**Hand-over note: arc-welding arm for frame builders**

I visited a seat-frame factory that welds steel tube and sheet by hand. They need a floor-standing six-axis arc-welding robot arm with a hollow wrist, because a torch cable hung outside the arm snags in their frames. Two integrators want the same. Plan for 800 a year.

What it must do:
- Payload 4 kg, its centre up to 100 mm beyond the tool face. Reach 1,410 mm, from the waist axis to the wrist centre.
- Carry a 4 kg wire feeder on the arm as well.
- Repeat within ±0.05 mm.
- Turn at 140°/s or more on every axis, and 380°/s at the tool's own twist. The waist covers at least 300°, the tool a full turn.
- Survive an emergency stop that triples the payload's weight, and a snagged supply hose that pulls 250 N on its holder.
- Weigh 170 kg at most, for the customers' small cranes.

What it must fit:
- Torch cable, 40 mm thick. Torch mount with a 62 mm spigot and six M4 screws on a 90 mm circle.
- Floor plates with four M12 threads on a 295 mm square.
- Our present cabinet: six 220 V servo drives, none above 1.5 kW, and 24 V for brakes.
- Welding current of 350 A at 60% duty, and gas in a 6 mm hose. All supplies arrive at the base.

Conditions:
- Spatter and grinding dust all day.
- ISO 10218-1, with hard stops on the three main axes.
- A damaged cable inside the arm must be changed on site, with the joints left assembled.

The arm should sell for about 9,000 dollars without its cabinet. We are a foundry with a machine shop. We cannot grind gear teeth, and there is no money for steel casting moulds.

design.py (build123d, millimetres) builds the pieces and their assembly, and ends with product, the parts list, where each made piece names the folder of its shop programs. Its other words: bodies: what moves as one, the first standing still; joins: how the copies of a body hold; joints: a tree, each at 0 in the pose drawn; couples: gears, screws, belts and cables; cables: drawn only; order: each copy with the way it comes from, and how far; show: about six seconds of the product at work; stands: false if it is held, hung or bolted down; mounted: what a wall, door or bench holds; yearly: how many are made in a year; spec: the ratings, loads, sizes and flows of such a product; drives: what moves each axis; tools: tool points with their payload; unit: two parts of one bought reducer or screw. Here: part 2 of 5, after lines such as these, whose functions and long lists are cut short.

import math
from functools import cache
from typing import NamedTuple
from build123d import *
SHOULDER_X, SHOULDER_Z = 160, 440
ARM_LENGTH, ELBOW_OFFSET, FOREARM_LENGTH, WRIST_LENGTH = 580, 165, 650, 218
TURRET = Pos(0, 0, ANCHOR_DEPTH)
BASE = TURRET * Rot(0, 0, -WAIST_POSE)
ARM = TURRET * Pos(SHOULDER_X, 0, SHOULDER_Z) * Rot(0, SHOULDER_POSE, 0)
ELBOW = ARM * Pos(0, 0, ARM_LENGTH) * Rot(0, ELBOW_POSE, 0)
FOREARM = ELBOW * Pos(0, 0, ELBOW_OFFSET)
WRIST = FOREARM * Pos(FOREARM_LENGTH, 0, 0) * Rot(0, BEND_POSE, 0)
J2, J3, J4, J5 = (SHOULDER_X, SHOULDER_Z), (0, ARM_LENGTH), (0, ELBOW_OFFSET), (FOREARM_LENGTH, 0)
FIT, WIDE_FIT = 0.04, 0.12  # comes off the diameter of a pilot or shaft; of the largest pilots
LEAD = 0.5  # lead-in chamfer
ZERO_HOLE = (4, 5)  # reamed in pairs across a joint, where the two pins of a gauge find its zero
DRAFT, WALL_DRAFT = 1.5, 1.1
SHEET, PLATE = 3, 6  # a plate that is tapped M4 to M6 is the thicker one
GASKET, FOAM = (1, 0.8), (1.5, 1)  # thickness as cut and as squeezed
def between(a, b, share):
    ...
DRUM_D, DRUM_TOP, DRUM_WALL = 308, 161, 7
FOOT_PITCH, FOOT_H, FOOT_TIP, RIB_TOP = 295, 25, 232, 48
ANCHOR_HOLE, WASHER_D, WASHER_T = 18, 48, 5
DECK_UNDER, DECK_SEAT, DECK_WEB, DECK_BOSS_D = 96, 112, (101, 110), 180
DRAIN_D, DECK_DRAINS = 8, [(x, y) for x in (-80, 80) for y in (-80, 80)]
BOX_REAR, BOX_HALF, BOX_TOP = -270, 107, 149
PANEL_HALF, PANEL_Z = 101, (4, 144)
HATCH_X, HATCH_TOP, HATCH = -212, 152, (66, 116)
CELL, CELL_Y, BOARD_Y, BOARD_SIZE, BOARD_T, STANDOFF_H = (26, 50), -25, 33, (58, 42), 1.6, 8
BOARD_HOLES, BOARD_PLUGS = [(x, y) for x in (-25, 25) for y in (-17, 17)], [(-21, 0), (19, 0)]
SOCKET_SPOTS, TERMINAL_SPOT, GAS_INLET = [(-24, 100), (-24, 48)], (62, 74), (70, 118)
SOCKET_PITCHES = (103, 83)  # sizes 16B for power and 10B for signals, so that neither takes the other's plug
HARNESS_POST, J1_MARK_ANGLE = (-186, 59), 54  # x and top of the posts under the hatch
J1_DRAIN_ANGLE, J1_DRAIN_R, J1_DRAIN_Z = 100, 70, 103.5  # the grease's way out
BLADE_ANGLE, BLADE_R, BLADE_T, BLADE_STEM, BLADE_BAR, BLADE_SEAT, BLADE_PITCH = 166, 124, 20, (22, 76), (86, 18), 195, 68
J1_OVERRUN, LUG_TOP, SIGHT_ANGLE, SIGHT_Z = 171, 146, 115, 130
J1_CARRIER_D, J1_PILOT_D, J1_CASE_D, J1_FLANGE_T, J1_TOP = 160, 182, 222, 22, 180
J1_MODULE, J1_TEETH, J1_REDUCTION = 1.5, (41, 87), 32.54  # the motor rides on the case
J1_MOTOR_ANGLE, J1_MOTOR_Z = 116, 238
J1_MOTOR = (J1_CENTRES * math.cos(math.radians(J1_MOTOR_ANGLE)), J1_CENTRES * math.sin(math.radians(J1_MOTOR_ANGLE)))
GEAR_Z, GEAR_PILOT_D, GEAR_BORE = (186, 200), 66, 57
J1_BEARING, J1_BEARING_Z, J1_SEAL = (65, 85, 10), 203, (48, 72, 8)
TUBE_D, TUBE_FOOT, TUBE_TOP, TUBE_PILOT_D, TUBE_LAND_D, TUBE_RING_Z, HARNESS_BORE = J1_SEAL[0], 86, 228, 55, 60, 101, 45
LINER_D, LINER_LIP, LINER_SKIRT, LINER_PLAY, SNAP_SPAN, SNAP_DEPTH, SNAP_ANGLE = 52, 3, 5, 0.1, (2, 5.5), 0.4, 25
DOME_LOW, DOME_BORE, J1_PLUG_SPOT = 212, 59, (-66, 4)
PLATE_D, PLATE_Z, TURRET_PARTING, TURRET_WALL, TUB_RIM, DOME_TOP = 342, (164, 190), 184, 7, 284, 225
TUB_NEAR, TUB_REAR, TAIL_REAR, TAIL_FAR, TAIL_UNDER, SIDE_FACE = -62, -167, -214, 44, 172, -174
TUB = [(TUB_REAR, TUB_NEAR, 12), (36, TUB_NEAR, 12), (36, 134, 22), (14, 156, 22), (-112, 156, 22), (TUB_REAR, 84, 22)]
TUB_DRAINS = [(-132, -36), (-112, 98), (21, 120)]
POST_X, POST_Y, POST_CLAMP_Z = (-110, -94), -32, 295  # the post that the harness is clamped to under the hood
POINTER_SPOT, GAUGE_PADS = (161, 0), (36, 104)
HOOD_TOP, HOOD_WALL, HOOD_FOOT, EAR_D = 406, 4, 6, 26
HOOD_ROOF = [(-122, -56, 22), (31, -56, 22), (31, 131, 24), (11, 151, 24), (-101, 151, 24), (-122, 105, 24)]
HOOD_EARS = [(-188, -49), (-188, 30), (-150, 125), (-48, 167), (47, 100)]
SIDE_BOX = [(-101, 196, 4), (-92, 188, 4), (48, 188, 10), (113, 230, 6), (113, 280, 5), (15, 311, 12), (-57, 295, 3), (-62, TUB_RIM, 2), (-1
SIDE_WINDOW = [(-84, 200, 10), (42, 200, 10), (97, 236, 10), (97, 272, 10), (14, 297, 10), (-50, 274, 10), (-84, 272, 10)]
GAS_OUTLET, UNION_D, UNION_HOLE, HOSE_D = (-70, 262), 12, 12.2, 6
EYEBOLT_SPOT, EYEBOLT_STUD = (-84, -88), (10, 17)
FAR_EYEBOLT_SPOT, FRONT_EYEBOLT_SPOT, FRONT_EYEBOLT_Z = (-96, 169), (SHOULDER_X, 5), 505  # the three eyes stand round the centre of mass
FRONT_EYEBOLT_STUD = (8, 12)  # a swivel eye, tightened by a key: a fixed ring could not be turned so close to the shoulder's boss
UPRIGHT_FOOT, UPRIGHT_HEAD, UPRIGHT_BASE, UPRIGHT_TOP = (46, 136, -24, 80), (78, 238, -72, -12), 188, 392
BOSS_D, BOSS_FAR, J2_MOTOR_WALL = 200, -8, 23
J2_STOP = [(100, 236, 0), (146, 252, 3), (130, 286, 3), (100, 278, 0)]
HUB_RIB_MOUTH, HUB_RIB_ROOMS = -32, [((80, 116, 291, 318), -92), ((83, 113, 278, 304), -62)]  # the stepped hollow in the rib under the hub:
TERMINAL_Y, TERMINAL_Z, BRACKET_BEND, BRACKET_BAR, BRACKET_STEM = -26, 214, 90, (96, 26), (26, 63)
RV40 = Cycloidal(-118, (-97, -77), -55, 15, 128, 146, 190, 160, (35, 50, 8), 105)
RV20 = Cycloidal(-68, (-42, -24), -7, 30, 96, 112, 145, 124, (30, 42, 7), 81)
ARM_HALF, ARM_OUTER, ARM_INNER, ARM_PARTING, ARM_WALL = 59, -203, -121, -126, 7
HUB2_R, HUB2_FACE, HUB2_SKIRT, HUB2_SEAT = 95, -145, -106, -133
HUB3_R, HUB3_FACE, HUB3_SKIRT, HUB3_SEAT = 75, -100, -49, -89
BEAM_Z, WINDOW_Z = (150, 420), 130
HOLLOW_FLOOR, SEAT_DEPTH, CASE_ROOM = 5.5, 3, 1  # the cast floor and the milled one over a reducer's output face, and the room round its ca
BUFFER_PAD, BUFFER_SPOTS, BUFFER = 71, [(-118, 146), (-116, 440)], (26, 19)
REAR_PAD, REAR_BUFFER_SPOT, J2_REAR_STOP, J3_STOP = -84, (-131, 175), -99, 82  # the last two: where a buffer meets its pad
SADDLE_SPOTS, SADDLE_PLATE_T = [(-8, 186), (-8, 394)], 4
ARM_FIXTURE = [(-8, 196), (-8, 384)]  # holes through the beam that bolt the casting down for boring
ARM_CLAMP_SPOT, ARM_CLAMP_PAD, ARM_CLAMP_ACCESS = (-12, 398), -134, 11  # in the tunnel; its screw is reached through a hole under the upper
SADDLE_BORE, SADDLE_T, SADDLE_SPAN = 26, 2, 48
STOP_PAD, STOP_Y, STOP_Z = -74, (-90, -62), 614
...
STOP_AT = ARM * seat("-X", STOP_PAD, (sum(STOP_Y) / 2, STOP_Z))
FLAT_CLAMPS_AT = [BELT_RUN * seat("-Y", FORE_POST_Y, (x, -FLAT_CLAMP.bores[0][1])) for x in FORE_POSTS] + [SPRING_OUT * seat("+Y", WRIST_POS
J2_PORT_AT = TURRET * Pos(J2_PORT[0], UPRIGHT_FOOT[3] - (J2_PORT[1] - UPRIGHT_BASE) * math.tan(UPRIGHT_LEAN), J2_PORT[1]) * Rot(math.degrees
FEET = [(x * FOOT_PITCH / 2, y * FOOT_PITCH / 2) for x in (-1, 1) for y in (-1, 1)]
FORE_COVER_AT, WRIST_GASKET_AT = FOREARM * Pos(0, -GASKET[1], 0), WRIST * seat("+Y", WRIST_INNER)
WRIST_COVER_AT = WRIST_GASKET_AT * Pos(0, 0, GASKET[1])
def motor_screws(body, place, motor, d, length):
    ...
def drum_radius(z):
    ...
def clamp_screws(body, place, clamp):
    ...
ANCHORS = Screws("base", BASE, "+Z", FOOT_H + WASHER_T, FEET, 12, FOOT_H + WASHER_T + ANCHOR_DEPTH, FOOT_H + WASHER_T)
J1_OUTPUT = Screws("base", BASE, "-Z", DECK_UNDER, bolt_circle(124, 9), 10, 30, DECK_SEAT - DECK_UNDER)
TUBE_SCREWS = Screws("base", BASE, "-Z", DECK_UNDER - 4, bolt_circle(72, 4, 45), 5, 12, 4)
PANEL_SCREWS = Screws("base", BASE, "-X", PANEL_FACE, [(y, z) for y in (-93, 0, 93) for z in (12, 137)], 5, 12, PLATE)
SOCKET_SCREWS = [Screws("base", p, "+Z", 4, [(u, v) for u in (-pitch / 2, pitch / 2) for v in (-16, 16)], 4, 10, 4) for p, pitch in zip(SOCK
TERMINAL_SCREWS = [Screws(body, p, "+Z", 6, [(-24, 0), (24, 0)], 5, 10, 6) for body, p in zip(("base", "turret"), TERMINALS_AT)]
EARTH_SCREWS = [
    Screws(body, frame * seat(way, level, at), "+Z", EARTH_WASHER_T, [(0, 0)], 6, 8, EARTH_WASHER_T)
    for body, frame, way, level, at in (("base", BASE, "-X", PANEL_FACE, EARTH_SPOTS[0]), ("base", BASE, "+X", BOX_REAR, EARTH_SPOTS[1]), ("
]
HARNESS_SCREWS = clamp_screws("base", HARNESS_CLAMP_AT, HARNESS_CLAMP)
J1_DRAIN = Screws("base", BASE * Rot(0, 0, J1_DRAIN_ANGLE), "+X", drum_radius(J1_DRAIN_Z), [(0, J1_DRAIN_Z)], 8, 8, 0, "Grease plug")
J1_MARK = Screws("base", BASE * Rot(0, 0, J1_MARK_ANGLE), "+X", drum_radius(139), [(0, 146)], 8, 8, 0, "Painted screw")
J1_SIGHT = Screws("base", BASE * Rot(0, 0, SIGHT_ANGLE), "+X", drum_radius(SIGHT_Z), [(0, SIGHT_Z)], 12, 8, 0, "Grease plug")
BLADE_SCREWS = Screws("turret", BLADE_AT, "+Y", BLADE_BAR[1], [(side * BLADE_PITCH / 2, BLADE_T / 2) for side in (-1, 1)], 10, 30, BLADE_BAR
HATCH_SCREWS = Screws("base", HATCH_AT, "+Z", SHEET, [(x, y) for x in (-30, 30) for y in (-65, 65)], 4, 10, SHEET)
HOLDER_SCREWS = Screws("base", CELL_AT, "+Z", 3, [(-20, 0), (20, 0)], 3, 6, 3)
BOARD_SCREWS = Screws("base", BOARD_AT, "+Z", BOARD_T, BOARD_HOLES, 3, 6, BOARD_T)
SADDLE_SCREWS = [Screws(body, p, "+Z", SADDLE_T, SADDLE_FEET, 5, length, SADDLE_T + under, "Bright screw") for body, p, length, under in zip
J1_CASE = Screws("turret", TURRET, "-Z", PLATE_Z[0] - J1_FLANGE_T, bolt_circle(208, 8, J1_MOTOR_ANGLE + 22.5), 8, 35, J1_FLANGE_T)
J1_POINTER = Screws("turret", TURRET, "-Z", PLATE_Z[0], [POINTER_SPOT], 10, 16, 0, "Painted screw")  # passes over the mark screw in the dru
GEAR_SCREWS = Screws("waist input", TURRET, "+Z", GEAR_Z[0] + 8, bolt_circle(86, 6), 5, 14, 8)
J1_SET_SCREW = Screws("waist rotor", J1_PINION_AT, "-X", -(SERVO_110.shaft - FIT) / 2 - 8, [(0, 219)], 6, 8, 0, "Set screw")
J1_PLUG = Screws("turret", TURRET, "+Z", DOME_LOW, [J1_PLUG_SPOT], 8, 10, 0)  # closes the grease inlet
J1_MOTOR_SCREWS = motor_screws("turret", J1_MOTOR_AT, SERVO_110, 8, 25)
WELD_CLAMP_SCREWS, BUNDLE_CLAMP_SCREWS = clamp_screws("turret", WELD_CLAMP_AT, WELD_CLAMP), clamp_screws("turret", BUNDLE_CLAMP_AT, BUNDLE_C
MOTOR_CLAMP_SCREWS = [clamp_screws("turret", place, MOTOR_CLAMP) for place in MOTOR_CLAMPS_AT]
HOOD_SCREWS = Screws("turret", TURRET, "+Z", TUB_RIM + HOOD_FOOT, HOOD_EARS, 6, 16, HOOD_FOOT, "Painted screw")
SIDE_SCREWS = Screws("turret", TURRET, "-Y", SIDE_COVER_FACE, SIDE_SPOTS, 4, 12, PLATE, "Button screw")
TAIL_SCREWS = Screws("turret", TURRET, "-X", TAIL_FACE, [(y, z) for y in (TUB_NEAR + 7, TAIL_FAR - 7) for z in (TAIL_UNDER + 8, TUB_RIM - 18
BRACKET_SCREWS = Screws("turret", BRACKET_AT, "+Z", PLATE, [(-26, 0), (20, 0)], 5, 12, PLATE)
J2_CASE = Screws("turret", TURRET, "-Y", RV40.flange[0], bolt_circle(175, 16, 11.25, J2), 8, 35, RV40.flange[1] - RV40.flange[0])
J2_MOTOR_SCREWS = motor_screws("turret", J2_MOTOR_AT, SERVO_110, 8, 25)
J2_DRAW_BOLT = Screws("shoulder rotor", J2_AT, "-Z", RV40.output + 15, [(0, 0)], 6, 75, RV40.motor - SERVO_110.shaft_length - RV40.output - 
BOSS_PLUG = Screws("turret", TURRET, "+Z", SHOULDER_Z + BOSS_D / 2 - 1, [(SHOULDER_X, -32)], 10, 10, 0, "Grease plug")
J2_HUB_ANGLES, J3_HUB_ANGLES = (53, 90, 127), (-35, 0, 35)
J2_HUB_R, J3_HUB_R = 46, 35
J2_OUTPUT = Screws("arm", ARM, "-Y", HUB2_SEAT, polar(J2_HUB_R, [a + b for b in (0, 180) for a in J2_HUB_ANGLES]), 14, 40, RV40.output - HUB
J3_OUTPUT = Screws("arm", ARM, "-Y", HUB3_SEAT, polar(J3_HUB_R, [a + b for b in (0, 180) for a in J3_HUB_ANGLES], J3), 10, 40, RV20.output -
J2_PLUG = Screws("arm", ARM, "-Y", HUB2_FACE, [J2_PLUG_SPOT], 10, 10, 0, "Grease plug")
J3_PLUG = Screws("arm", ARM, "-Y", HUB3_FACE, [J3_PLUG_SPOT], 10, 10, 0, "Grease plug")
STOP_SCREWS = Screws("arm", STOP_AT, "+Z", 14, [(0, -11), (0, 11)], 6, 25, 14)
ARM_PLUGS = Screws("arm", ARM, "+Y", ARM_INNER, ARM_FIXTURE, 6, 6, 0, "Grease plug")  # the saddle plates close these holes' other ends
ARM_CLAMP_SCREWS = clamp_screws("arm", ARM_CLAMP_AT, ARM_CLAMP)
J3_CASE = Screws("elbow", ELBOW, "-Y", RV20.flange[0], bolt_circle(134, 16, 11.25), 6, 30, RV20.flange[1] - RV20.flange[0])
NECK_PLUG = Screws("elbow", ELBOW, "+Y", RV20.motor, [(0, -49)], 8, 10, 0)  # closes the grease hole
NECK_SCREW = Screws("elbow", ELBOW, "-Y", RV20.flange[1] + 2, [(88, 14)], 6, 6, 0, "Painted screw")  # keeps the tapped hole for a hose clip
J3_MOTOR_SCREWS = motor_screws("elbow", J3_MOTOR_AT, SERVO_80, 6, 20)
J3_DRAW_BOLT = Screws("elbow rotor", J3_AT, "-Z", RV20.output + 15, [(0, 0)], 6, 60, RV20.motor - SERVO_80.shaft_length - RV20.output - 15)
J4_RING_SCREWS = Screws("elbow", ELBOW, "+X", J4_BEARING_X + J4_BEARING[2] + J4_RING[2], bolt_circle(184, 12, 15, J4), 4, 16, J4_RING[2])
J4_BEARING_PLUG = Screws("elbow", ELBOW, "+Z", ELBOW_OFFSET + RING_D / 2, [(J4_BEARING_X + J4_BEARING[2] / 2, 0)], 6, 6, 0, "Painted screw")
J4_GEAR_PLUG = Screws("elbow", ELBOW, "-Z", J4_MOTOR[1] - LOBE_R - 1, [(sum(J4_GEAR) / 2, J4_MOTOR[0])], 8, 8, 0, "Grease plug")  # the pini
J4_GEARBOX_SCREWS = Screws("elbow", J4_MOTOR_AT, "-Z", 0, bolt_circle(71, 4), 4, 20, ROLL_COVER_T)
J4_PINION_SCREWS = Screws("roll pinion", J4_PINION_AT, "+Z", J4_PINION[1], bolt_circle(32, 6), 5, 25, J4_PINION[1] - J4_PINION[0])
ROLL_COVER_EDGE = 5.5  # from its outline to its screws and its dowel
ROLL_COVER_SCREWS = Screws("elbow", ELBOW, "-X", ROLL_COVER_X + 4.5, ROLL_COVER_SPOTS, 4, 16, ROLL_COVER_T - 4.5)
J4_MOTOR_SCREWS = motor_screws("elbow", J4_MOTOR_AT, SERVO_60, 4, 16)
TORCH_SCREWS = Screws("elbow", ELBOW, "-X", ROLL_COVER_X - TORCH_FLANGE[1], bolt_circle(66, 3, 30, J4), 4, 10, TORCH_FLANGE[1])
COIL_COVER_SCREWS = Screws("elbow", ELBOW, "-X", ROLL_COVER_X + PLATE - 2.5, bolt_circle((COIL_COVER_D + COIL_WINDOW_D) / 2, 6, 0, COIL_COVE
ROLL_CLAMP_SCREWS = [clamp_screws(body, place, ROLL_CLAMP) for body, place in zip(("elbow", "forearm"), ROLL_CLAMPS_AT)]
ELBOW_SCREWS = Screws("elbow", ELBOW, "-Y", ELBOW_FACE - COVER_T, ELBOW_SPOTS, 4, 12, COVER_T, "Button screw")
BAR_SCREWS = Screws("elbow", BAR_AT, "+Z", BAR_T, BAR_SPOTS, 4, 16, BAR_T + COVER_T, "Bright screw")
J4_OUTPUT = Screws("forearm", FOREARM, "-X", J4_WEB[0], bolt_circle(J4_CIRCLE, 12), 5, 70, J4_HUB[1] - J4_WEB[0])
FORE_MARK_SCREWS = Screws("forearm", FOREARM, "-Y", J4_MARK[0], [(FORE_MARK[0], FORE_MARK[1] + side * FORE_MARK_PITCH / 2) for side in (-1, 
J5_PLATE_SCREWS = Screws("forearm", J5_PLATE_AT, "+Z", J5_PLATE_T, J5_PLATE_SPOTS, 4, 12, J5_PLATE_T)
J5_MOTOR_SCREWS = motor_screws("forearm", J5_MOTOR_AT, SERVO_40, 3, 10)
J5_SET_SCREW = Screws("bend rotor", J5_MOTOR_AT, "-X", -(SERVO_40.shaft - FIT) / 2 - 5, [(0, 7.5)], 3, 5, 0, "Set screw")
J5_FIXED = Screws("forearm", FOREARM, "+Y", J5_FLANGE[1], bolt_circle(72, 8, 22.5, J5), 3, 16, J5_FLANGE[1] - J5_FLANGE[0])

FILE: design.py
J5_PULLEY = Screws("bend input", BEND_AT, "-Z", J5_BELT[0] - 1.5, bolt_circle(25.5, 4), 3, 12, J5_HUB_END - J5_BELT[0] + 1.5, "Low screw")
GUARD_SCREWS = Screws("forearm", GUARD_AT, "+Z", GUARD_T, GUARD_SPOTS, 3, 8, GUARD_T)
FLAT_CLAMP_SCREWS = [clamp_screws(body, place, FLAT_CLAMP) for body, place in zip(("forearm", "forearm", "wrist"), FLAT_CLAMPS_AT)]
FORE_PLUGS = [Screws("forearm", FOREARM, "+Y", level, [at], 8, 8, 0, "Grease plug") for level, at in ((ROOT_FAR, (320, -50)), (BEAM_FAR, (506, 31)))]  # close the holes that bolt the casting down for boring
ROOT_SCREWS = Screws("forearm", FORE_COVER_AT, "-Y", FORE_FACE - 12, [(265, 76), (265, -76), *COVER_EARS], 4, 20, 12 + GASKET[1], "Painted screw")
BEAM_SCREWS = Screws("forearm", FORE_COVER_AT, "-Y", FORE_FACE - COVER_T, [(438, 66), (435, 16), (526, 49), (525, 7)], 4, 12, COVER_T + GASKET[1], "Button screw")
CAP_SCREWS = Screws("forearm", FOREARM, "-Y", CAP_JOINT - 9, [(604, 43), (604, -24), (FOREARM_LENGTH + 38, 0)], 4, 16, 9, "Painted screw")

J5_OUTPUT_SCREWS = Screws("wrist", WRIST, "+Y", SPOOL_FLOOR - 2.5, bolt_circle(50, 8, 22.5), 4, 12, SPOOL_FLOOR - 2.5 - J5_OUTPUT, "Low screw")
WRIST_COVER_SPOTS = polar(44.4, (110, 180, 250)) + [(x, side * z) for x, z in ((44, 34), (94, 32), (138, 26)) for side in (-1, 1)]
WRIST_COVER_SCREWS = Screws("wrist", WRIST_COVER_AT, "+Z", WRIST_COVER_T, WRIST_COVER_SPOTS, 3, 10, WRIST_COVER_T + GASKET[1])
HOUSING_SCREWS = Screws("wrist", WRIST, "-Y", WRIST_OUTER + 6, [(x, z) for x in (156, 179, 192) for z in (-26, 26)], 4, 16, WRIST_FLAT - WRIST_OUTER - 6, "Painted screw")
RING_SCREWS = Screws("wrist", TWIST_AT, "+Z", J6_BEARING_X + J6_BEARING[2] + 4, bolt_circle(85, 6), 3, 10, 4)
GEARBOX_SCREWS = Screws("wrist", GEARBOX_AT, "+Z", PINION_FLOOR, bolt_circle(46, 4, 45), 3, 16, PINION_FLOOR - GEARBOX_FACE)
PINION_SCREWS = Screws("twist pinion", J6_PINION_AT, "+Z", J6_GEAR[1], bolt_circle(22, 6), 4, 16, 2 * PINION_T)
J6_MOTOR_SCREWS = motor_screws("wrist", J6_MOTOR_AT, SERVO_40, 3, 12)
POD_SPOTS = [(y, POD_Z + z) for y in (29.5, -29.5) for z in (-30.5, 30.5)]
POD_SCREWS = [Screws("wrist", WRIST, "-X", GEARBOX_REAR - POD_FLANGE[2], POD_SPOTS[:3], 3, 12, POD_FLANGE[2]), Screws("wrist", WRIST, "-X", SPOUT_X[0], POD_SPOTS[3:], 3, 25, GEARBOX_REAR - SPOUT_X[0], "Painted screw")]
GEAR_EARS = polar(54, (50, 130))
GEAR_COVER_SCREWS = Screws("wrist", TWIST_AT, "+Z", BARREL[1] + 2.8, GEAR_EARS + [(-33, -46), (33, -46)] + polar(34, (-135, -45), J6_MOTOR), 3, 8, 2.8)
GEAR_PLUG = Screws("wrist", GEARBOX_AT, "+Z", BARREL[1] + GEAR_COVER_T, [(0, -18)], 6, 6, 0, "Painted screw")  # closes the grease inlet
BARREL_PLUG = Screws("wrist", WRIST, "+Y", BARREL_D / 2 - 0.3, [(186, 0)], 6, 6, 0, "Grease plug")  # closes the outlet
FLANGE_SEAT = WRIST_LENGTH - TOOL_PILOT[1] - 3.2  # the heads lie under the floor of the recess; one screw is out of step, and clocks the flange
FLANGE_SCREWS = Screws("flange", TWIST_AT, "+Z", FLANGE_SEAT, polar(52.5 / 2, [10, *range(45, 360, 45)]), 3, 25, FLANGE_SEAT - SPINDLE_END)
MARK_SCREWS = [Screws("flange", TWIST_AT * Rot(0, 0, angle), "+X", TOOL_FLANGE_D / 2, [(0, WRIST_LENGTH - TOOL_FLANGE_T / 2)], 3, 4, 0, "Bright screw") for angle in (221, 231)]

J1_DOWEL = Dowels("base", BASE, "+Z", DECK_SEAT, polar(62, [20]), 8, 16, "Base-1")
J2_DOWEL = Dowels("arm", ARM, "+Y", RV40.output, polar(J2_HUB_R, [0]), 8, 16, "Lower arm-1")
J3_DOWEL = Dowels("arm", ARM, "+Y", RV20.output, polar(J3_HUB_R, [90], J3), 8, 16, "Lower arm-1")
J4_DOWEL = Dowels("forearm", FOREARM, "-X", J4_HUB[1], polar(J4_CIRCLE / 2, [75]), 4, 10, "Forearm-1")
ROLL_COVER_DOWEL = Dowels("elbow", ELBOW, "-X", RING_REAR, polar(RING_D / 2 - ROLL_COVER_EDGE, [J4_ANGLE + 90], J4), 4, 10, "Elbow housing-1")
J5_DOWEL = Dowels("wrist", WRIST, "-Y", J5_OUTPUT, polar(25, [180]), 4, 10, "Wrist arm-1")
HOUSING_DOWELS = Dowels("wrist", WRIST, "-Y", WRIST_FLAT, [(167.5, -26), (167.5, 26)], 4, 10, "Wrist housing-1")
COVER_DOWELS = Dowels("wrist", TWIST_AT, "+Z", BARREL[1], [(-25, -48), (25, -48)], 4, 10, "Wrist housing-1")  # centre the flange's seal


# ================================================================ base
@cache
def base_skin():
    with BuildPart() as base:
        pad(disc(DRUM_D), "Z", 0, DRUM_TOP, draft=WALL_DRAFT, edge=2)
        pad(rect(BOX_REAR - 3, -90, -BOX_HALF, BOX_HALF, 6), "Z", 0, BOX_TOP, draft=WALL_DRAFT, edge=4, blend=5)
        pad(centred(HATCH[0] + 16, HATCH[1] + 30, 8, (HATCH_X, 0)), "Z", BOX_TOP - 5, HATCH_TOP, draft=3, blend=2)
        for turn in (Rot(0, 0, 45 + 90 * k) for k in range(4)):
            pad([(125, -54, 0), (FOOT_TIP, -35, 28), (FOOT_TIP, 35, 28), (125, 54, 0)], "Z", 0, FOOT_H, draft=3, edge=3, place=turn, blend=3)
            for side in (-1, 1):
                rib = turn * Pos(140, side * 43, 0) * Rot(0, 0, -side * 8.9)
                pad(rect(-10, 64, -5.5, 5.5, 4), "Z", FOOT_H - 4, RIB_TOP, top=rect(-9, 12, -4, 4, 3), place=rib)
        pocket(rect(BOX_REAR - 10, BOX_REAR, -120, 120), "Z", -1, DRUM_TOP)
    return base.part


@cache
def base_rooms():
    """The well above the deck, and the room under it with the connector box."""
    with BuildPart() as well:
        pad(disc(DRUM_D), "Z", DRUM_TOP + 20, DECK_WEB[1], inset=DRUM_WALL + 3, draft=1.5, edge=5)
        pocket(disc(DECK_BOSS_D), "Z", DECK_WEB[1] - 1, DECK_SEAT + 3, draft=10)
        flank = [(x, x * math.tan(math.radians(180 - J1_OVERRUN)) - BLADE_STEM[0] / 2) for x in (BLADE_R - BLADE_T / 2, DRUM_D / 2)]
        pocket([(x, -y, 2) for x, y in flank] + [(x, y, 2) for x, y in flank[::-1]], "Z", DECK_WEB[1] - 1, LUG_TOP, draft=DRAFT, place=Rot(0, 0, BLADE_ANGLE + 180))  # J1 stop lug
    with BuildPart() as under:
        pad(disc(DRUM_D), "Z", -20, DECK_WEB[0], inset=DRUM_WALL, draft=WALL_DRAFT, edge=6)
        pocket(disc(DECK_BOSS_D - 14), "Z", DECK_WEB[0] + 1, DECK_UNDER, draft=30)
        pocket(rect(J1_DRAIN_R, DRUM_D / 2, -10, 10), "Z", DECK_WEB[0] + 1, DECK_UNDER + 1, draft=20, place=Rot(0, 0, J1_DRAIN_ANGLE))  # rib round the grease's way
        with BuildPart(mode=Mode.PRIVATE) as box:
            pad(centred(2 * BOX_HALF - 19, BOX_TOP - 14, 6, (0, BOX_TOP / 2)), "X", BOX_REAR + 10, -95)
            pocket(disc(DRUM_D - 3), "Z", DECK_WEB[0] - 10, DRUM_TOP)
        add(box.part)
        for y in HARNESS_CLAMP.spots:
            pocket(disc(20, (HARNESS_POST[0], y)), "Z", 6, HARNESS_POST[1], draft=2)
        pad(rect(-85, 85, 20, 129, 8), "X", BOX_REAR - 25, BOX_REAR + 14)
        pad(centred(*HATCH, 6, (HATCH_X, 0)), "Z", HATCH_TOP + 20, BOX_TOP - 15, inset=-1, draft=DRAFT)
    return well.part, under.part


def base_drains():
    return [hole("drill", "+Z", DECK_WEB[1], at, DRAIN_D, DECK_WEB[1] - DECK_WEB[0]) for at in DECK_DRAINS]


J1_DRAIN_SPOT = polar(J1_DRAIN_R, [J1_DRAIN_ANGLE])[0]

def base_holes():
    outlet = drum_radius(J1_DRAIN_Z)
    return [
        hole("fit", "+Z", DECK_SEAT + 3, (0, 0), J1_CARRIER_D, 3),
        Hole(spot("Z", DECK_SEAT, *J1_DRAIN_SPOT), AXES["Z"], 6, DECK_SEAT - J1_DRAIN_Z, "drill"), radial("drill", J1_DRAIN_ANGLE, outlet, J1_DRAIN_Z, 6.5, outlet - J1_DRAIN_R + 1), *J1_DRAIN.tapped(BASE),
        radial("ream", J1_MARK_ANGLE, drum_radius(128), 128, *ZERO_HOLE), *J1_MARK.tapped(BASE, 8), *J1_SIGHT.tapped(BASE, 10), *HARNESS_SCREWS.tapped(BASE), *EARTH_SCREWS[2].tapped(BASE),
        hole("fit", "+Z", DECK_SEAT, (0, 0), TUBE_PILOT_D, DECK_SEAT - DECK_UNDER, True),
        hole("fit", "-Z", DECK_UNDER, (0, 0), TUBE_LAND_D, TUBE_RING_Z + 4 - DECK_UNDER, ramp=True),  # for the O-ring on the cable tube
        *(hole("drill", "-Z", 0, at, ANCHOR_HOLE, FOOT_H) for at in FEET),
        *J1_DOWEL.pressed(BASE), *J1_OUTPUT.clear(BASE), *TUBE_SCREWS.tapped(BASE), *PANEL_SCREWS.tapped(BASE, 10), *HATCH_SCREWS.tapped(BASE, HATCH_TOP - BOX_TOP + 7),
    ]


def cast_piece(skin, rooms, table):
    """A casting: its skin, less its rooms, less what is bored, drilled and tapped."""
    with BuildPart() as part:
        add(skin)
        for room in rooms:
            add(room, mode=Mode.SUBTRACT)
        machined(table)
    return part.part


def plate_piece(outline, thickness, table, windows=()):
    with BuildPart() as part:
        extrude(sketch(outline), thickness, (0, 0, 1))
        for window in windows:
            extrude(sketch(window), thickness, (0, 0, 1), mode=Mode.SUBTRACT)
        machined(table)
    return part.part


def turned_piece(profile, table=()):
    with BuildPart() as part:
        turned(profile)
        machined(table)
    return part.part


def gear_piece(profile, module, teeth, ends, table):
    with BuildPart() as gear:
        turned(profile)
        hobbed(module, teeth, *ends)
        machined(table)
    return gear.part


def make_base():
    return cast_piece(base_skin(), base_rooms(), base_drains() + base_holes())


ANCHOR_WASHER = sleeve(13, WASHER_D, 0, WASHER_T, LEAD)


def make_anchor_washer():
    return turned_piece(ANCHOR_WASHER)


def connector_panel_holes():
    return [h for screws in (*SOCKET_SCREWS, TERMINAL_SCREWS[0], *EARTH_SCREWS[:2]) for h in screws.tapped(PANEL_AT, PLATE)] + PANEL_SCREWS.clear(PANEL_AT)


def make_connector_panel():
    windows = [centred(pitch - 15, 36, 2, at) for pitch, at in zip(SOCKET_PITCHES, SOCKET_SPOTS)] + [disc(27, TERMINAL_SPOT), disc(UNION_HOLE, GAS_INLET)]
    return plate_piece(rect(-PANEL_HALF, PANEL_HALF, *PANEL_Z, 5), PLATE, connector_panel_holes(), windows)


def battery_cover_holes():
    standoffs = [Hole(*seen_from(HATCH_AT, BOARD_AT * Pos(*at, SHEET - STANDOFF_H)), 4.2, SHEET, "drill", True) for at in BOARD_HOLES]
    return HATCH_SCREWS.clear(HATCH_AT) + HOLDER_SCREWS.tapped(HATCH_AT, SHEET) + standoffs


def make_battery_cover():
    return plate_piece(centred(HATCH[0] + 14, HATCH[1] + 28, 7), SHEET, battery_cover_holes())


def make_battery_board():
    return plate_piece(centred(*BOARD_SIZE), BOARD_T, [], [disc(3.2, at) for at in BOARD_HOLES])


SNAP_FLANK = SNAP_DEPTH / math.tan(math.radians(SNAP_ANGLE))


def tube_end(level, inward):
    """From the bore over the lead-in for the seal and the liner to the outside."""
    return [(HARNESS_BORE, level, 0.3), (TUBE_D - FIT - 3 * SNAP_DEPTH, level), (TUBE_D - FIT, level + inward * 1.5 * SNAP_FLANK)]


def snap_groove(level, inward):
    (near, far), outside = SNAP_SPAN, TUBE_D - FIT
    return [(d, level + inward * z) for d, z in ((outside, near), (outside - 2 * SNAP_DEPTH, near + SNAP_FLANK), (outside - 2 * SNAP_DEPTH, far - SNAP_FLANK), (outside, far))]


CABLE_TUBE = [
    *tube_end(TUBE_FOOT, 1), (TUBE_D - FIT, DECK_UNDER - 4), (84, DECK_UNDER - 4, LEAD), (84, DECK_UNDER), (TUBE_LAND_D - WIDE_FIT, DECK_UNDER), (TUBE_LAND_D - WIDE_FIT, TUBE_RING_Z + 3.5, 0.3),
    (TUBE_PILOT_D - FIT, TUBE_RING_Z + 3.5), (TUBE_PILOT_D - FIT, DECK_SEAT - 1, LEAD), (TUBE_D - FIT, DECK_SEAT - 1), *tube_end(TUBE_TOP, -1)[::-1],
]
TUBE_SNAPS = [snap_groove(TUBE_TOP, -1), snap_groove(TUBE_FOOT, 1)]
TUBE_GROOVE = (TUBE_LAND_D - 2 * GROOVE[0], TUBE_RING_Z - GROOVE[1] / 2, TUBE_RING_Z + GROOVE[1] / 2)


def cable_tube_holes():
    return TUBE_SCREWS.clear(BASE)


def make_cable_tube():
    root, z0, z1 = TUBE_GROOVE
    with BuildPart() as tube:
        turned(CABLE_TUBE)
        turned(sleeve(root, TUBE_LAND_D + 1, z0, z1, 0), Mode.SUBTRACT)
        for groove in TUBE_SNAPS:
            turned(groove, Mode.SUBTRACT)
        machined(cable_tube_holes())
    return tube.part


LINER_BORE = TUBE_D + LINER_PLAY
LINER_BEAD = LINER_BORE - 2 * SNAP_DEPTH
TUBE_LINER = [(HARNESS_BORE, 0, 0.3), (LINER_BEAD, 0), (LINER_BEAD, -LINER_SKIRT, LEAD), (LINER_D, -LINER_SKIRT, 0.3), (LINER_D, LINER_LIP, LEAD), (HARNESS_BORE, LINER_LIP, LINER_LIP / 2)]
LINER_RECESS = [(LINER_BEAD, -SNAP_SPAN[0] - SNAP_FLANK), (LINER_BORE, -SNAP_SPAN[0]), (LINER_BORE, 0), (LINER_BEAD, 0)]


def make_tube_liner():  # keeps the harness off the steel where it bends out of the tube
    with BuildPart() as liner:
        turned(TUBE_LINER)
        turned(LINER_RECESS, Mode.SUBTRACT)
    return liner.part


# ================================================================ J1 gears
def tip_d(module, teeth):
    return module * (teeth + 2)


CENTRE_GEAR = [
    (GEAR_BORE, GEAR_Z[0] + 4), (GEAR_PILOT_D, GEAR_Z[0] + 4), (GEAR_PILOT_D, GEAR_Z[0], LEAD), (tip_d(J1_MODULE, J1_TEETH[1]), GEAR_Z[0], LEAD), (tip_d(J1_MODULE, J1_TEETH[1]), GEAR_Z[1], LEAD),
    (70, GEAR_Z[1]), (70, J1_BEARING_Z), (J1_BEARING[0], J1_BEARING_Z), (J1_BEARING[0], J1_BEARING_Z + 9.5, LEAD), (GEAR_BORE, J1_BEARING_Z + 9.5, LEAD),
]
PINION_Z = (GEAR_Z[0] - 2, GEAR_Z[1] + 1.5, J1_MOTOR_Z - SERVO_110.spigot - 1)
WAIST_PINION = [(SERVO_110.shaft, PINION_Z[0], LEAD), (tip_d(J1_MODULE, J1_TEETH[0]), PINION_Z[0], LEAD), (tip_d(J1_MODULE, J1_TEETH[0]), PINION_Z[1], LEAD), (36, PINION_Z[1]), (36, PINION_Z[2], LEAD), (SERVO_110.shaft, PINION_Z[2], LEAD)]


def centre_gear_holes():
    return GEAR_SCREWS.clear(CENTRE_GEAR_AT, sunk=GEAR_Z[1] - GEAR_Z[0] - GEAR_SCREWS.grip)


def make_centre_gear():
    return gear_piece(CENTRE_GEAR, J1_MODULE, J1_TEETH[1], GEAR_Z, centre_gear_holes())


def set_screw_hole(screw, piece, hub_d, bore):
    at, way = seen_from(piece, screw.places[0])
    return [Hole(at + way * (hub_d / 2 - bore / 2 - screw.length), way, screw.d, (hub_d - bore) / 2 + 0.5, "tap", True)]


def waist_pinion_holes():
    return set_screw_hole(J1_SET_SCREW, J1_PINION_AT, 36, SERVO_110.shaft)


def make_waist_pinion():
    with BuildPart() as pinion:
        turned(WAIST_PINION)
        hobbed(J1_MODULE, J1_TEETH[0], *PINION_Z[:2])
        keyway(SERVO_110.shaft, SERVO_110.key, PINION_Z[0], PINION_Z[2])
        machined(waist_pinion_holes())
    return pinion.part


# ================================================================ turret
POST_TOP, POST_RISE = POST_CLAMP_Z + 9, 9 + WELD_CLAMP.size[0] / 2
POST = rect(POST_X[0] + taper(POST_RISE), POST_X[1] - taper(POST_RISE), POST_Y - 20, POST_Y + 20, 3)
BLADE_PAD = centred(BLADE_T + 14, BLADE_BAR[0] + 8, 5, (BLADE_R + 2, 0))
BLADE_SLOT = [centred(BLADE_T + 5, width, 3, (BLADE_R + 1, 0)) for width in (BLADE_PITCH - 16, BLADE_STEM[0] + 12)]


def shoulder_boss():
    return lump(disc(BOSS_D, J2), "Y", RV40.flange[1], BOSS_FAR, draft=WALL_DRAFT, edge=6)


def gear_dome():
    return lump(disc(176), "Z", PLATE_Z[1] - 5, DOME_LOW, draft=8, edge=8)


def upright(wall=0):
    return lump(rect(*UPRIGHT_FOOT, 10), "Z", UPRIGHT_BASE, UPRIGHT_TOP, inset=wall, top=rect(*UPRIGHT_HEAD, 10))


@cache
def hub_rib_room():  # cores out the rib under the hub, from the upright's hollow
    with BuildPart() as room:
        for sides, floor in HUB_RIB_ROOMS:
            pad(rect(*sides, 5), "Y", HUB_RIB_MOUTH, floor, draft=WALL_DRAFT, edge=3)
    return room.part


@cache
def turret_skin():
    with BuildPart() as turret:
        pad(disc(PLATE_D), "Z", TURRET_PARTING, PLATE_Z[1], draft=WALL_DRAFT, edge=4)
        pad(disc(PLATE_D), "Z", TURRET_PARTING, PLATE_Z[0], draft=WALL_DRAFT)
        add(upright())
        fillet(turret.edges(Select.NEW), 8)
        add(shoulder_boss())
        pad(centred(115, 115, 12, J2), "Y", BOSS_FAR - 8, RV40.motor, draft=WALL_DRAFT)
        pad(rect(SHOULDER_X - 15, SHOULDER_X + 15, SHOULDER_Z + 50, FRONT_EYEBOLT_Z, 3), "Y", BOSS_FAR - 8, RV40.motor)  # boss under the front eyebolt
        add(gear_dome())
        tail = [(TUB_REAR, TAIL_FAR, 3), (TAIL_REAR - 5, TAIL_FAR, 0), (TAIL_REAR - 5, TUB_NEAR, 0)]
        pad(TUB[1:] + tail, "Z", TUB_RIM, TURRET_PARTING, draft=-WALL_DRAFT)
        pad(rect(TAIL_REAR - 5, TUB_REAR + 20, TUB_NEAR, TAIL_FAR), "Z", TURRET_PARTING, TAIL_UNDER, inset=-taper(TUB_RIM - TURRET_PARTING), draft=DRAFT)
        pocket(centred(200, 200, 0, (0, TERMINAL_Z)), "X", TAIL_REAR, TAIL_REAR - 10)
        pad([(SIDE_BOX[0][0] - 2.5, TURRET_PARTING, 0), (SIDE_BOX[2][0] - 6, TURRET_PARTING, 0), *SIDE_BOX[3:]], "Y", SIDE_FACE, TUB_NEAR - 3)  # its rear corner runs down to the parting
        pad(rect(-98, 30, TUB_NEAR - 6, TUB_NEAR + 4), "Z", TUB_RIM, PLATE_Z[1] - 1, draft=-DRAFT)
        pad([(25, -125, 0), (60, -125, 6), (118, -34, 6), (112, 0, 0), (25, 0, 0)], "Z", PLATE_Z[1] - 3, 250, draft=DRAFT, edge=4)  # gusset under the side box
        pad(rect(30, 72, -18.5, 41.5), "Z", UPRIGHT_BASE - 1, 276, draft=WALL_DRAFT, edge=6)  # duct for the J2 leads
        pad(J2_STOP, "Y", -134, -52, draft=WALL_DRAFT, edge=2)
        pad(centred(38, 38, 7, REAR_BUFFER_SPOT), "X", REAR_PAD - BUFFER[1] - 22, REAR_PAD - BUFFER[1], draft=11, edge=2, place=Pos(SHOULDER_X, 0, SHOULDER_Z) * Rot(0, J2_REAR_STOP, 0))  # pad for the rear buffer
        pad([(72, 270, 0), (124, 270, 0), (124, 326, 5), (72, 326, 5)], "Y", -40, -100, draft=WALL_DRAFT, edge=3)  # rib under the hub
        for x in (SHOULDER_X - GAUGE_PADS[0], SHOULDER_X + GAUGE_PADS[0]):  # pads for the zeroing pin
            pad(centred(26, 24, 3, (x, -58)), "Z", SHOULDER_Z + 78, SHOULDER_Z + 115, draft=3, edge=2, blend=6)
        pad(centred(60, 14, 0, (SHOULDER_X, -56)), "Z", SHOULDER_Z + 85, SHOULDER_Z + 106, draft=3)
        pad(POST, "Z", POST_TOP, TUB_RIM - 1, draft=-WALL_DRAFT)
        for at in (*HOOD_EARS[2:], FAR_EYEBOLT_SPOT):  # ribs down to the parting
            pad([Round(*at, EAR_D / 2), Round(*between(at, J1_MOTOR, 0.2), EAR_D / 2)], "Z", TUB_RIM, TURRET_PARTING, draft=-WALL_DRAFT)
    return turret.part


@cache
def turret_rooms():
    """The cable rooms with the hollow of the upright, the J1 gear chamber, the J2 reducer's chamber, the relief under the plate and the stop blade's slot."""
    with BuildPart() as cables:
        pad(TUB, "Z", PLATE_Z[1] + 1, TUB_RIM + 22, inset=TURRET_WALL - 0.5, draft=WALL_DRAFT)
        pad(rect(TUB_NEAR + 13, TAIL_FAR - 13, PLATE_Z[1] + 2, TUB_RIM - 24, 8), "X", TAIL_REAR - 22, TUB_REAR + 30, inset=-0.5, draft=WALL_DRAFT)
        pad(SIDE_BOX, "Y", SIDE_FACE + 10, TUB_NEAR - 9, inset=TURRET_WALL - 0.5, draft=WALL_DRAFT)
        pad(SIDE_WINDOW, "Y", SIDE_FACE - 22, SIDE_FACE + 14)
        pad(rect(-84, 22, 203, 270, 10), "Y", TUB_NEAR - 20, TUB_NEAR + 20, draft=WALL_DRAFT)
        add(upright(TURRET_WALL + 1) - lump(disc(BOSS_D - 6, J2), "Y", -100, 20) - lump(disc(PLATE_D), "Z", 0, PLATE_Z[1] + 3))
        add(hub_rib_room())
        pad(rect(-10, 32, 204, 268, 10), "X", 10, 84, draft=WALL_DRAFT)
        pad([(44, -84, 6), (74, -84, 6), (98, -44, 6), (44, -44, 6)], "Z", PLATE_Z[1] + 7, 241, draft=DRAFT, edge=4)  # cores out the gusset
        add(gear_dome(), mode=Mode.SUBTRACT)
        pocket(disc(106), "Z", PLATE_Z[1], DOME_TOP, draft=DRAFT, edge=3)
        pocket(centred(112, 112, 10, J1_MOTOR), "Z", J1_MOTOR_Z, J1_MOTOR_Z - 22, draft=-DRAFT)
        pocket(disc(106, J1_MOTOR), "Z", PLATE_Z[1] - 4, J1_MOTOR_Z - 5, draft=DRAFT)
        pocket(centred(18, 60, 4, (HOOD_EARS[0][0], TUB_NEAR)), "Z", TUB_RIM - 24, TUB_RIM)
        pocket(rect(-105, EYEBOLT_SPOT[0] + 11, EYEBOLT_SPOT[1] - 11, TUB_NEAR, 6), "Z", TUB_RIM - EYEBOLT_STUD[1], TUB_RIM)  # boss under the eyebolt
        pocket(BLADE_PAD, "Z", PLATE_Z[1], BLADE_SEAT, draft=3, place=Rot(0, 0, BLADE_ANGLE))
        pocket(POST, "Z", POST_TOP, PLATE_Z[1], draft=-WALL_DRAFT)
        pocket(rect(POST_X[0] + 1, POST_X[1] - 1, TUB_NEAR, POST_Y), "Z", TUB_RIM, PLATE_Z[1], draft=-WALL_DRAFT)
    with BuildPart() as gears:
        pad(disc(159), "Z", PLATE_Z[0] - 24, J1_BEARING_Z - 1, draft=DRAFT, edge=4)
        pad(disc(74, J1_MOTOR), "Z", J1_TOP + 1, J1_MOTOR_Z - 10, draft=-DRAFT)
        pad(disc(88, J1_MOTOR), "Z", PLATE_Z[1] + 2, J1_MOTOR_Z + 22, inset=1, draft=-WALL_DRAFT, heel=6)
    with BuildPart() as reducer:
        pad(disc(152, J2), "Y", RV40.flange[1] - 22, BOSS_FAR - 9, edge=4)
        pad(disc(178, J2), "Y", RV40.back + 6, BOSS_FAR - 11, edge=10, heel=10)
        pad(disc(86, J2), "Y", BOSS_FAR - 12, RV40.motor - J2_MOTOR_WALL, edge=4)
    with BuildPart() as relief:
        pad(disc(312), "Z", PLATE_Z[0] - 12, PLATE_Z[1] - 9, draft=2, edge=5)
        pocket(disc(235), "Z", PLATE_Z[0] - 13, PLATE_Z[1], draft=-2)
        pocket(disc(92, J1_MOTOR), "Z", J1_TOP - 6, PLATE_Z[1], draft=-2)
        pocket(rect(-62, 8, 96, PLATE_D / 2), "Z", PLATE_Z[0] + 2, PLATE_Z[1], draft=-2)  # rib through which the melt feeds the J1 seat
        pocket(disc(27, POINTER_SPOT), "Z", PLATE_Z[0] - 13, PLATE_Z[1], draft=-2)
    with BuildPart() as slot:  # flared, so that the bent stem clears it
        pad(BLADE_SLOT[0], "Z", PLATE_Z[1] - 9, PLATE_Z[0] - 12, draft=-DRAFT, place=Rot(0, 0, BLADE_ANGLE))
        pad(BLADE_SLOT[0], "Z", PLATE_Z[1] - 9, BLADE_SEAT, top=BLADE_SLOT[1], place=Rot(0, 0, BLADE_ANGLE))
    return cables.part, gears.part, reducer.part, relief.part, slot.part


def cycloidal_seats(rv, motor, at, wall):
    """The bores that a cycloidal reducer, its lip seal and its motor ask of a housing. The throat is bored with the reducer's seat, and the motor's side is set up by it."""
    throat = rv.motor - motor.spigot - rv.seal[2] - 2
    return [
        hole("fit", "-Y", rv.flange[1], at, rv.pilot_d, rv.back - rv.flange[1] + 2, ramp=True),
        hole("fit", "+Y", rv.motor, at, motor.pilot, motor.spigot + 1),
        hole("fit", "+Y", rv.motor - motor.spigot - 1, at, rv.seal[1], rv.seal[2] + 1),
        hole("fit", "-Y", rv.motor - wall, at, rv.seal[0] + 4, throat - rv.motor + wall + 3, True),
    ]


def conduit_holes(piece, place, depth):
    return [Hole(*seen_from(piece, place * Pos(*at, 0)), GLAND_THREAD[0], depth, "tap", True, fine=GLAND_THREAD[1]) for at in CONDUIT_SPOTS]


def turret_drains():
    return [hole("drill", "+Z", PLATE_Z[1] + 1, at, DRAIN_D, 10) for at in TUB_DRAINS]


def turret_holes():
    seal_z = J1_BEARING_Z + J1_BEARING[2] + 0.5  # the bearing floats: the reducer places the gear
    return [
        hole("fit", "-Z", PLATE_Z[0], (0, 0), J1_PILOT_D, J1_TOP + 1 - PLATE_Z[0], ramp=True),
        hole("fit", "-Z", J1_BEARING_Z - 1, (0, 0), J1_BEARING[1], J1_BEARING[2] + 1.5),
        hole("fit", "-Z", seal_z, (0, 0), J1_SEAL[1], J1_SEAL[2] + 0.5),
        hole("bore", "-Z", seal_z + J1_SEAL[2] + 0.5, (0, 0), DOME_BORE, J1_MOTOR_Z - seal_z - J1_SEAL[2], True),
        hole("fit", "+Z", J1_MOTOR_Z, J1_MOTOR, SERVO_110.pilot, SERVO_110.spigot + 1),
        *cycloidal_seats(RV40, SERVO_110, J2, J2_MOTOR_WALL),
        hole("tap", "+Z", TUB_RIM, EYEBOLT_SPOT, *EYEBOLT_STUD, True), hole("tap", "+Z", TUB_RIM, FAR_EYEBOLT_SPOT, EYEBOLT_STUD[0], EYEBOLT_STUD[1] + 3),
        hole("tap", "+Z", FRONT_EYEBOLT_Z, FRONT_EYEBOLT_SPOT, FRONT_EYEBOLT_STUD[0], FRONT_EYEBOLT_STUD[1] + 2),
        radial("ream", J1_MARK_ANGLE, PLATE_D / 2, 175, *ZERO_HOLE), *(hole("ream", "-Y", -69, (SHOULDER_X + side * GAUGE_PADS[0], SHOULDER_Z + GAUGE_PADS[1]), 6, 12) for side in (-1, 1)),
        Hole(*seen_from(TURRET, J2_PORT_AT), J2_PORT_D, TURRET_WALL + 0.5, "drill", True),
        hole("tap", "+Z", SHOULDER_Z + BOSS_D / 2, (SHOULDER_X, -32), 10, 12, True),
        *conduit_holes(TURRET, TURRET_CONDUIT_AT, TURRET_WALL),
        *(h for s in (J1_CASE, J1_POINTER, J1_MOTOR_SCREWS, J2_CASE, J2_MOTOR_SCREWS, HOOD_SCREWS, TAIL_SCREWS, WELD_CLAMP_SCREWS, BUNDLE_CLAMP_SCREWS) for h in s.tapped(TURRET)),
        *BLADE_SCREWS.tapped(TURRET, BLADE_SEAT - PLATE_Z[1] + 9), *SIDE_SCREWS.tapped(TURRET), *J1_PLUG.tapped(TURRET, J1_PLUG.length),
    ]


def make_turret():
    return cast_piece(turret_skin(), turret_rooms(), turret_drains() + turret_holes())


def stop_blade_holes():
    return BLADE_SCREWS.clear(BLADE_AT)


def stop_blade_outline():
    (stem, length), (bar, height) = BLADE_STEM, BLADE_BAR
    right = [(stem / 2, -length, 2), (stem / 2, 0, 4), (bar / 2, 0, 1), (bar / 2, height, 2)]
    return right + [(-u, v, r) for u, v, r in right[::-1]]


def make_stop_blade():
    return plate_piece(stop_blade_outline(), BLADE_T, stop_blade_holes())


@cache
def hood_skin():
    with BuildPart() as hood:
        pad(TUB, "Z", TUB_RIM, HOOD_TOP, top=HOOD_ROOF, edge=16)
        pad(rect(HOOD_EARS[0][0] - 11, TUB_REAR + 14, TUB_NEAR + 2, TAIL_FAR - 2, 8), "Z", TUB_RIM, TUB_RIM + HOOD_FOOT, draft=5)
        for at in HOOD_EARS[2:]:
            pad(disc(EAR_D, at), "Z", TUB_RIM, TUB_RIM + HOOD_FOOT, draft=5)
    return hood.part


@cache
def hood_rooms():
    with BuildPart() as room:
        pad(TUB, "Z", TUB_RIM, HOOD_TOP - HOOD_WALL, inset=HOOD_WALL + 0.3, top=HOOD_ROOF, edge=12)
    return (room.part,)


def hood_holes():
    return HOOD_SCREWS.clear(TURRET)


def make_hood():
    return cast_piece(hood_skin(), hood_rooms(), hood_holes())


def side_cover_holes():
    return SIDE_SCREWS.clear(SIDE_COVER_AT) + BRACKET_SCREWS.tapped(SIDE_COVER_AT, PLATE)


def make_side_cover():
    return plate_piece(SIDE_BOX, PLATE, side_cover_holes(), [disc(UNION_HOLE, GAS_OUTLET)])


def terminal_plate_holes():
    return TAIL_SCREWS.clear(TAIL_PLATE_AT) + TERMINAL_SCREWS[1].tapped(TAIL_PLATE_AT, PLATE)


def make_terminal_plate():
    return plate_piece(rect(TUB_NEAR + 1, TAIL_FAR - 1, TAIL_UNDER + 1, TUB_RIM - 1, 4), PLATE, terminal_plate_holes(), [disc(27, (TERMINAL_Y, TERMINAL_Z))])


def hose_bracket_holes():
    return BRACKET_SCREWS.clear(BRACKET_AT) + SADDLE_SCREWS[0].tapped(BRACKET_AT, PLATE)


def bracket_tee(end, corner):
    """The bracket's bar, and its stem down to end."""
    bar, edge, stem = BRACKET_BAR[0] / 2, BRACKET_BAR[1] / 2, BRACKET_STEM[0] / 2
    left = [(-bar, edge, 3), (-bar, -edge, 3), (-stem, -edge, 3), (-stem, end, corner)]
    return left + [(-u, v, r) for u, v, r in left[::-1]]


def make_hose_bracket():
    half, length = BRACKET_STEM[0] / 2, BRACKET_STEM[1]
    with BuildPart() as bracket:
        pad(bracket_tee(BRACKET_ROOT, 0), "Z", 0, PLATE)
        revolve(paper("Y", BRACKET_ROOT) * sketch(rect(-half, half, 0, PLATE)), Axis((0, BRACKET_ROOT, 2 * PLATE), (-1, 0, 0)), BRACKET_BEND)
        pad([(-half, -length, 4), (half, -length, 4), (half, 0, 0), (-half, 0, 0)], "Z", 0, PLATE, place=BRACKET_AT.inverse() * STEM_AT)
        machined(hose_bracket_holes())
    return bracket.part


# ================================================================ lower arm
ARM_SIDE = [Round(0, 0, HUB2_R), (ARM_HALF, 125, 220), (ARM_HALF, 470, 300), Round(*J3, HUB3_R), (-ARM_HALF, 470, 300), (-ARM_HALF, 125, 220)]

ARM_FRONT = [
    (HUB2_SKIRT, -110, 0), (HUB2_SKIRT, 105, 60), (ARM_INNER, 175, 200), (ARM_INNER, 405, 90), (HUB3_SKIRT, 515, 20), (HUB3_SKIRT, 670, 0),
    (HUB3_FACE, 670, 0), (HUB3_FACE, 570, 40), (ARM_OUTER, BEAM_Z[1] + 3, 12), (ARM_OUTER, BEAM_Z[0], 40), (HUB2_FACE, -12, 60), (HUB2_FACE, -110, 0),
]
ARM_TUNNEL = [
    (HUB2_FACE, -40, 0), (HUB2_FACE, 85, 60), (ARM_INNER - ARM_WALL, 150, 60), (ARM_INNER - ARM_WALL, 407, 90), (HUB3_FACE, 450, 40), (HUB3_FACE, 625, 0),
    (-225, 625, 0), (-225, BEAM_Z[1] - 2, 0), (ARM_OUTER + ARM_WALL, BEAM_Z[1] - 2, 3), (ARM_OUTER + ARM_WALL, BEAM_Z[0] + 2, 20), (-189, WINDOW_Z, 1), (-225, WINDOW_Z, 0), (-225, -40, 0),
]


@cache
def lower_arm_skin():
    with BuildPart() as arm:
        parted(ARM_SIDE, "Y", ARM_PARTING, (-230, -30))
        add(lump(ARM_FRONT, "X", -110, 110), mode=Mode.INTERSECT)
        fillet([e for e in arm.edges() if is_outer_edge(e)], 4)
        for y, z in BUFFER_SPOTS:
            parted(rect(ARM_HALF - 6, BUFFER_PAD, z - 19, z + 19, 3), "Y", ARM_PARTING, (y - 38, y + 14), edge=2)
        y, z = REAR_BUFFER_SPOT
        parted(rect(REAR_PAD, 6 - ARM_HALF, z - 18, z + 18, 3), "Y", ARM_PARTING, (y - 18, ARM_INNER + 3), edge=2)
        pad(rect(STOP_Y[0] + 2, STOP_Y[1], STOP_Z - 21, STOP_Z + 21, 3), "X", -48, STOP_PAD, blend=4)
    return arm.part


def is_outer_edge(edge):
    """Whether an edge lies between the lower arm's flanks and its outer face."""
    ends = [edge @ t for t in (0, 0.5, 1)]
    face = lambda z: ARM_OUTER if 140 < z < 430 else HUB2_FACE if z < 140 else HUB3_FACE
    return all(p.Y < face(p.Z) + 12 for p in ends) and any(abs(p.Y - ARM_PARTING) > 1e-3 for p in ends) and abs(ends[0].Z - ends[2].Z) + abs(ends[0].Z - ends[1].Z) > 1e-3


def screw_recess(radius, angles, width, at=(0, 0)):
    """A curved recess round a group of screw heads."""
    outer, inner = polar(radius + width / 2, angles, at), polar(radius - width / 2, angles[::-1], at)
    ends = polar(radius, angles[::2], at)
    tips = [polar(width / 2, [a + side], end)[0] for a, side, end in zip(angles[::2], (-90, 90), ends)]
    arcs = [outer, (outer[2], tips[1], inner[0]), inner, (inner[2], tips[0], outer[0])]
    return Face(Wire([Edge.make_three_point_arc(*arc) for arc in arcs]))


@cache
def lower_arm_rooms():
    """The tunnel with its two scoops, and the hollows that the reducers stand in."""
    with BuildPart() as tunnel:
        pad(ARM_SIDE, "Y", -240, -60, inset=ARM_WALL + 1, draft=WALL_DRAFT)
        add(lump(ARM_TUNNEL, "X", -110, 110), mode=Mode.INTERSECT)
        arch = [(-66, WINDOW_Z - 30, 0), (-56, WINDOW_Z - 30, 0), (-47, WINDOW_Z - 1, 24), (47, WINDOW_Z - 1, 24), (56, WINDOW_Z - 30, 0), (66, WINDOW_Z - 30, 0), (66, WINDOW_Z + 1, 0), (-66, WINDOW_Z + 1, 0)]
        behind = [(-226, WINDOW_Z - 32, 0), (-179, WINDOW_Z - 32, 0), (-190, WINDOW_Z + 2, 0), (-226, WINDOW_Z + 2, 0)]
        add(lump(arch, "Y", -225.5, -170) & lump(behind, "X", -70, 70), mode=Mode.SUBTRACT)
        pocket(centred(ARM_CLAMP.size[1], ARM_CLAMP.size[0], 4, ARM_CLAMP_SPOT), "Y", ARM_CLAMP_PAD, ARM_INNER, draft=-5)
    hollows = [lump(disc(rv.body_d + 10, at), "Y", skirt + 20, rv.output + HOLLOW_FLOOR, draft=2, edge=2) for rv, at, skirt in ((RV40, (0, 0), HUB2_SKIRT), (RV20, J3, HUB3_SKIRT))]
    return tunnel.part, *hollows


ARM_RECESSES = [(J2_HUB_R, [a + b for a in J2_HUB_ANGLES], 30, (0, 0), HUB2_SEAT, HUB2_FACE) for b in (0, 180)] + [(J3_HUB_R, [a + b for a in J3_HUB_ANGLES], 22, J3, HUB3_SEAT, HUB3_FACE) for b in (0, 180)]


def hub_seats(rv, at):
    """The floor that turns over a reducer's case, and in it the seat for the carrier."""
    return [hole("bore", "+Y", rv.output + HOLLOW_FLOOR, at, rv.body_d + 2 * CASE_ROOM, HOLLOW_FLOOR - SEAT_DEPTH), hole("fit", "+Y", rv.output + SEAT_DEPTH, at, rv.carrier_d, SEAT_DEPTH)]


def lower_arm_holes():
    return [
        *hub_seats(RV40, (0, 0)), *hub_seats(RV20, J3),
        *J2_DOWEL.pressed(ARM), *J3_DOWEL.pressed(ARM), *J2_OUTPUT.clear(ARM), *J3_OUTPUT.clear(ARM), *J2_PLUG.tapped(ARM, RV40.output - HUB2_FACE), *J3_PLUG.tapped(ARM, RV20.output - HUB3_FACE),
        *(hole("tap", "+X", BUFFER_PAD, at, 6, 11) for at in BUFFER_SPOTS), hole("tap", "-X", REAR_PAD, REAR_BUFFER_SPOT, 6, 11), *STOP_SCREWS.tapped(ARM), *EARTH_SCREWS[3].tapped(ARM),
        hole("ream", "+Y", HUB2_SKIRT, GAUGE_PADS, 6, 38), hole("ream", "-X", 1.3 - HUB3_R, (HUB3_SKIRT - 7, ARM_LENGTH), *ZERO_HOLE),  # at J2's zero a pin passes through the first into the turret's pad
        *(hole("tap", "-Y", ARM_OUTER, (side * (ARM_HALF - 9), z), 3, 4) for side in (-1, 1) for z in (BEAM_Z[0] + 10, BEAM_Z[1] - 15)),  # for a spatter shield
        *SADDLE_SCREWS[1].tapped(ARM, ARM_WALL), *SADDLE_SCREWS[2].tapped(ARM, ARM_WALL), *ARM_PLUGS.tapped(ARM, ARM_WALL),
        hole("drill", "-Y", ARM_OUTER, ARM_CLAMP_SPOT, ARM_CLAMP_ACCESS, ARM_WALL), *ARM_CLAMP_SCREWS.tapped(ARM),
    ]


def lower_arm_fixture_holes():
    return [hole("drill", "-Y", ARM_OUTER, at, 5, ARM_WALL) for at in ARM_FIXTURE]


def make_lower_arm():
    with BuildPart() as arm:
        add(cast_piece(lower_arm_skin(), lower_arm_rooms(), lower_arm_fixture_holes() + lower_arm_holes()))
        for *shape, floor, face in ARM_RECESSES:
            extrude(paper("Y", floor) * screw_recess(*shape), floor - face + 5, (0, -1, 0), mode=Mode.SUBTRACT)
    return arm.part


def saddle_plate_holes():
    return SADDLE_SCREWS[1].clear(SADDLE_PLATES_AT[0], below=SADDLE_T)


def make_saddle_plate():
    return plate_piece(centred(82, 30, 3), SADDLE_PLATE_T, saddle_plate_holes())


STOP_BLOCK, STOP_HEIGHT = centred(STOP_Y[1] - STOP_Y[0], 42, 4), 25


def stop_block_holes():
    return STOP_SCREWS.clear(STOP_AT, sunk=STOP_HEIGHT - STOP_SCREWS.grip)


def make_stop_block():
    return plate_piece(STOP_BLOCK, STOP_HEIGHT, stop_block_holes())


# ================================================================ elbow
GEAR_ROOM = [Round(*J4, RING_D / 2), Round(*J4_MOTOR, LOBE_R)]
NECK = [Round(0, 0, J3_BOSS_D / 2 - 2), (158, 72, 0), (158, 112, 0), (RING_REAR + 3, 112, 0), (RING_REAR + 3, 68, 4), (90, 68, 10), (62, 82, 10)]
NECK_Y = (RV20.flange[1] + 2, RV20.motor - 2)
EAR_Y, EAR_HOLE = (-97, -73), (128, 76)
FEEDER_PAD = 90
NECK_NOTCH = rect(NECK_Y[0] - 29, NECK_Y[1] + 7, 20, FEEDER_PAD + 2, 4)  # in the roll cover, which comes in over the neck
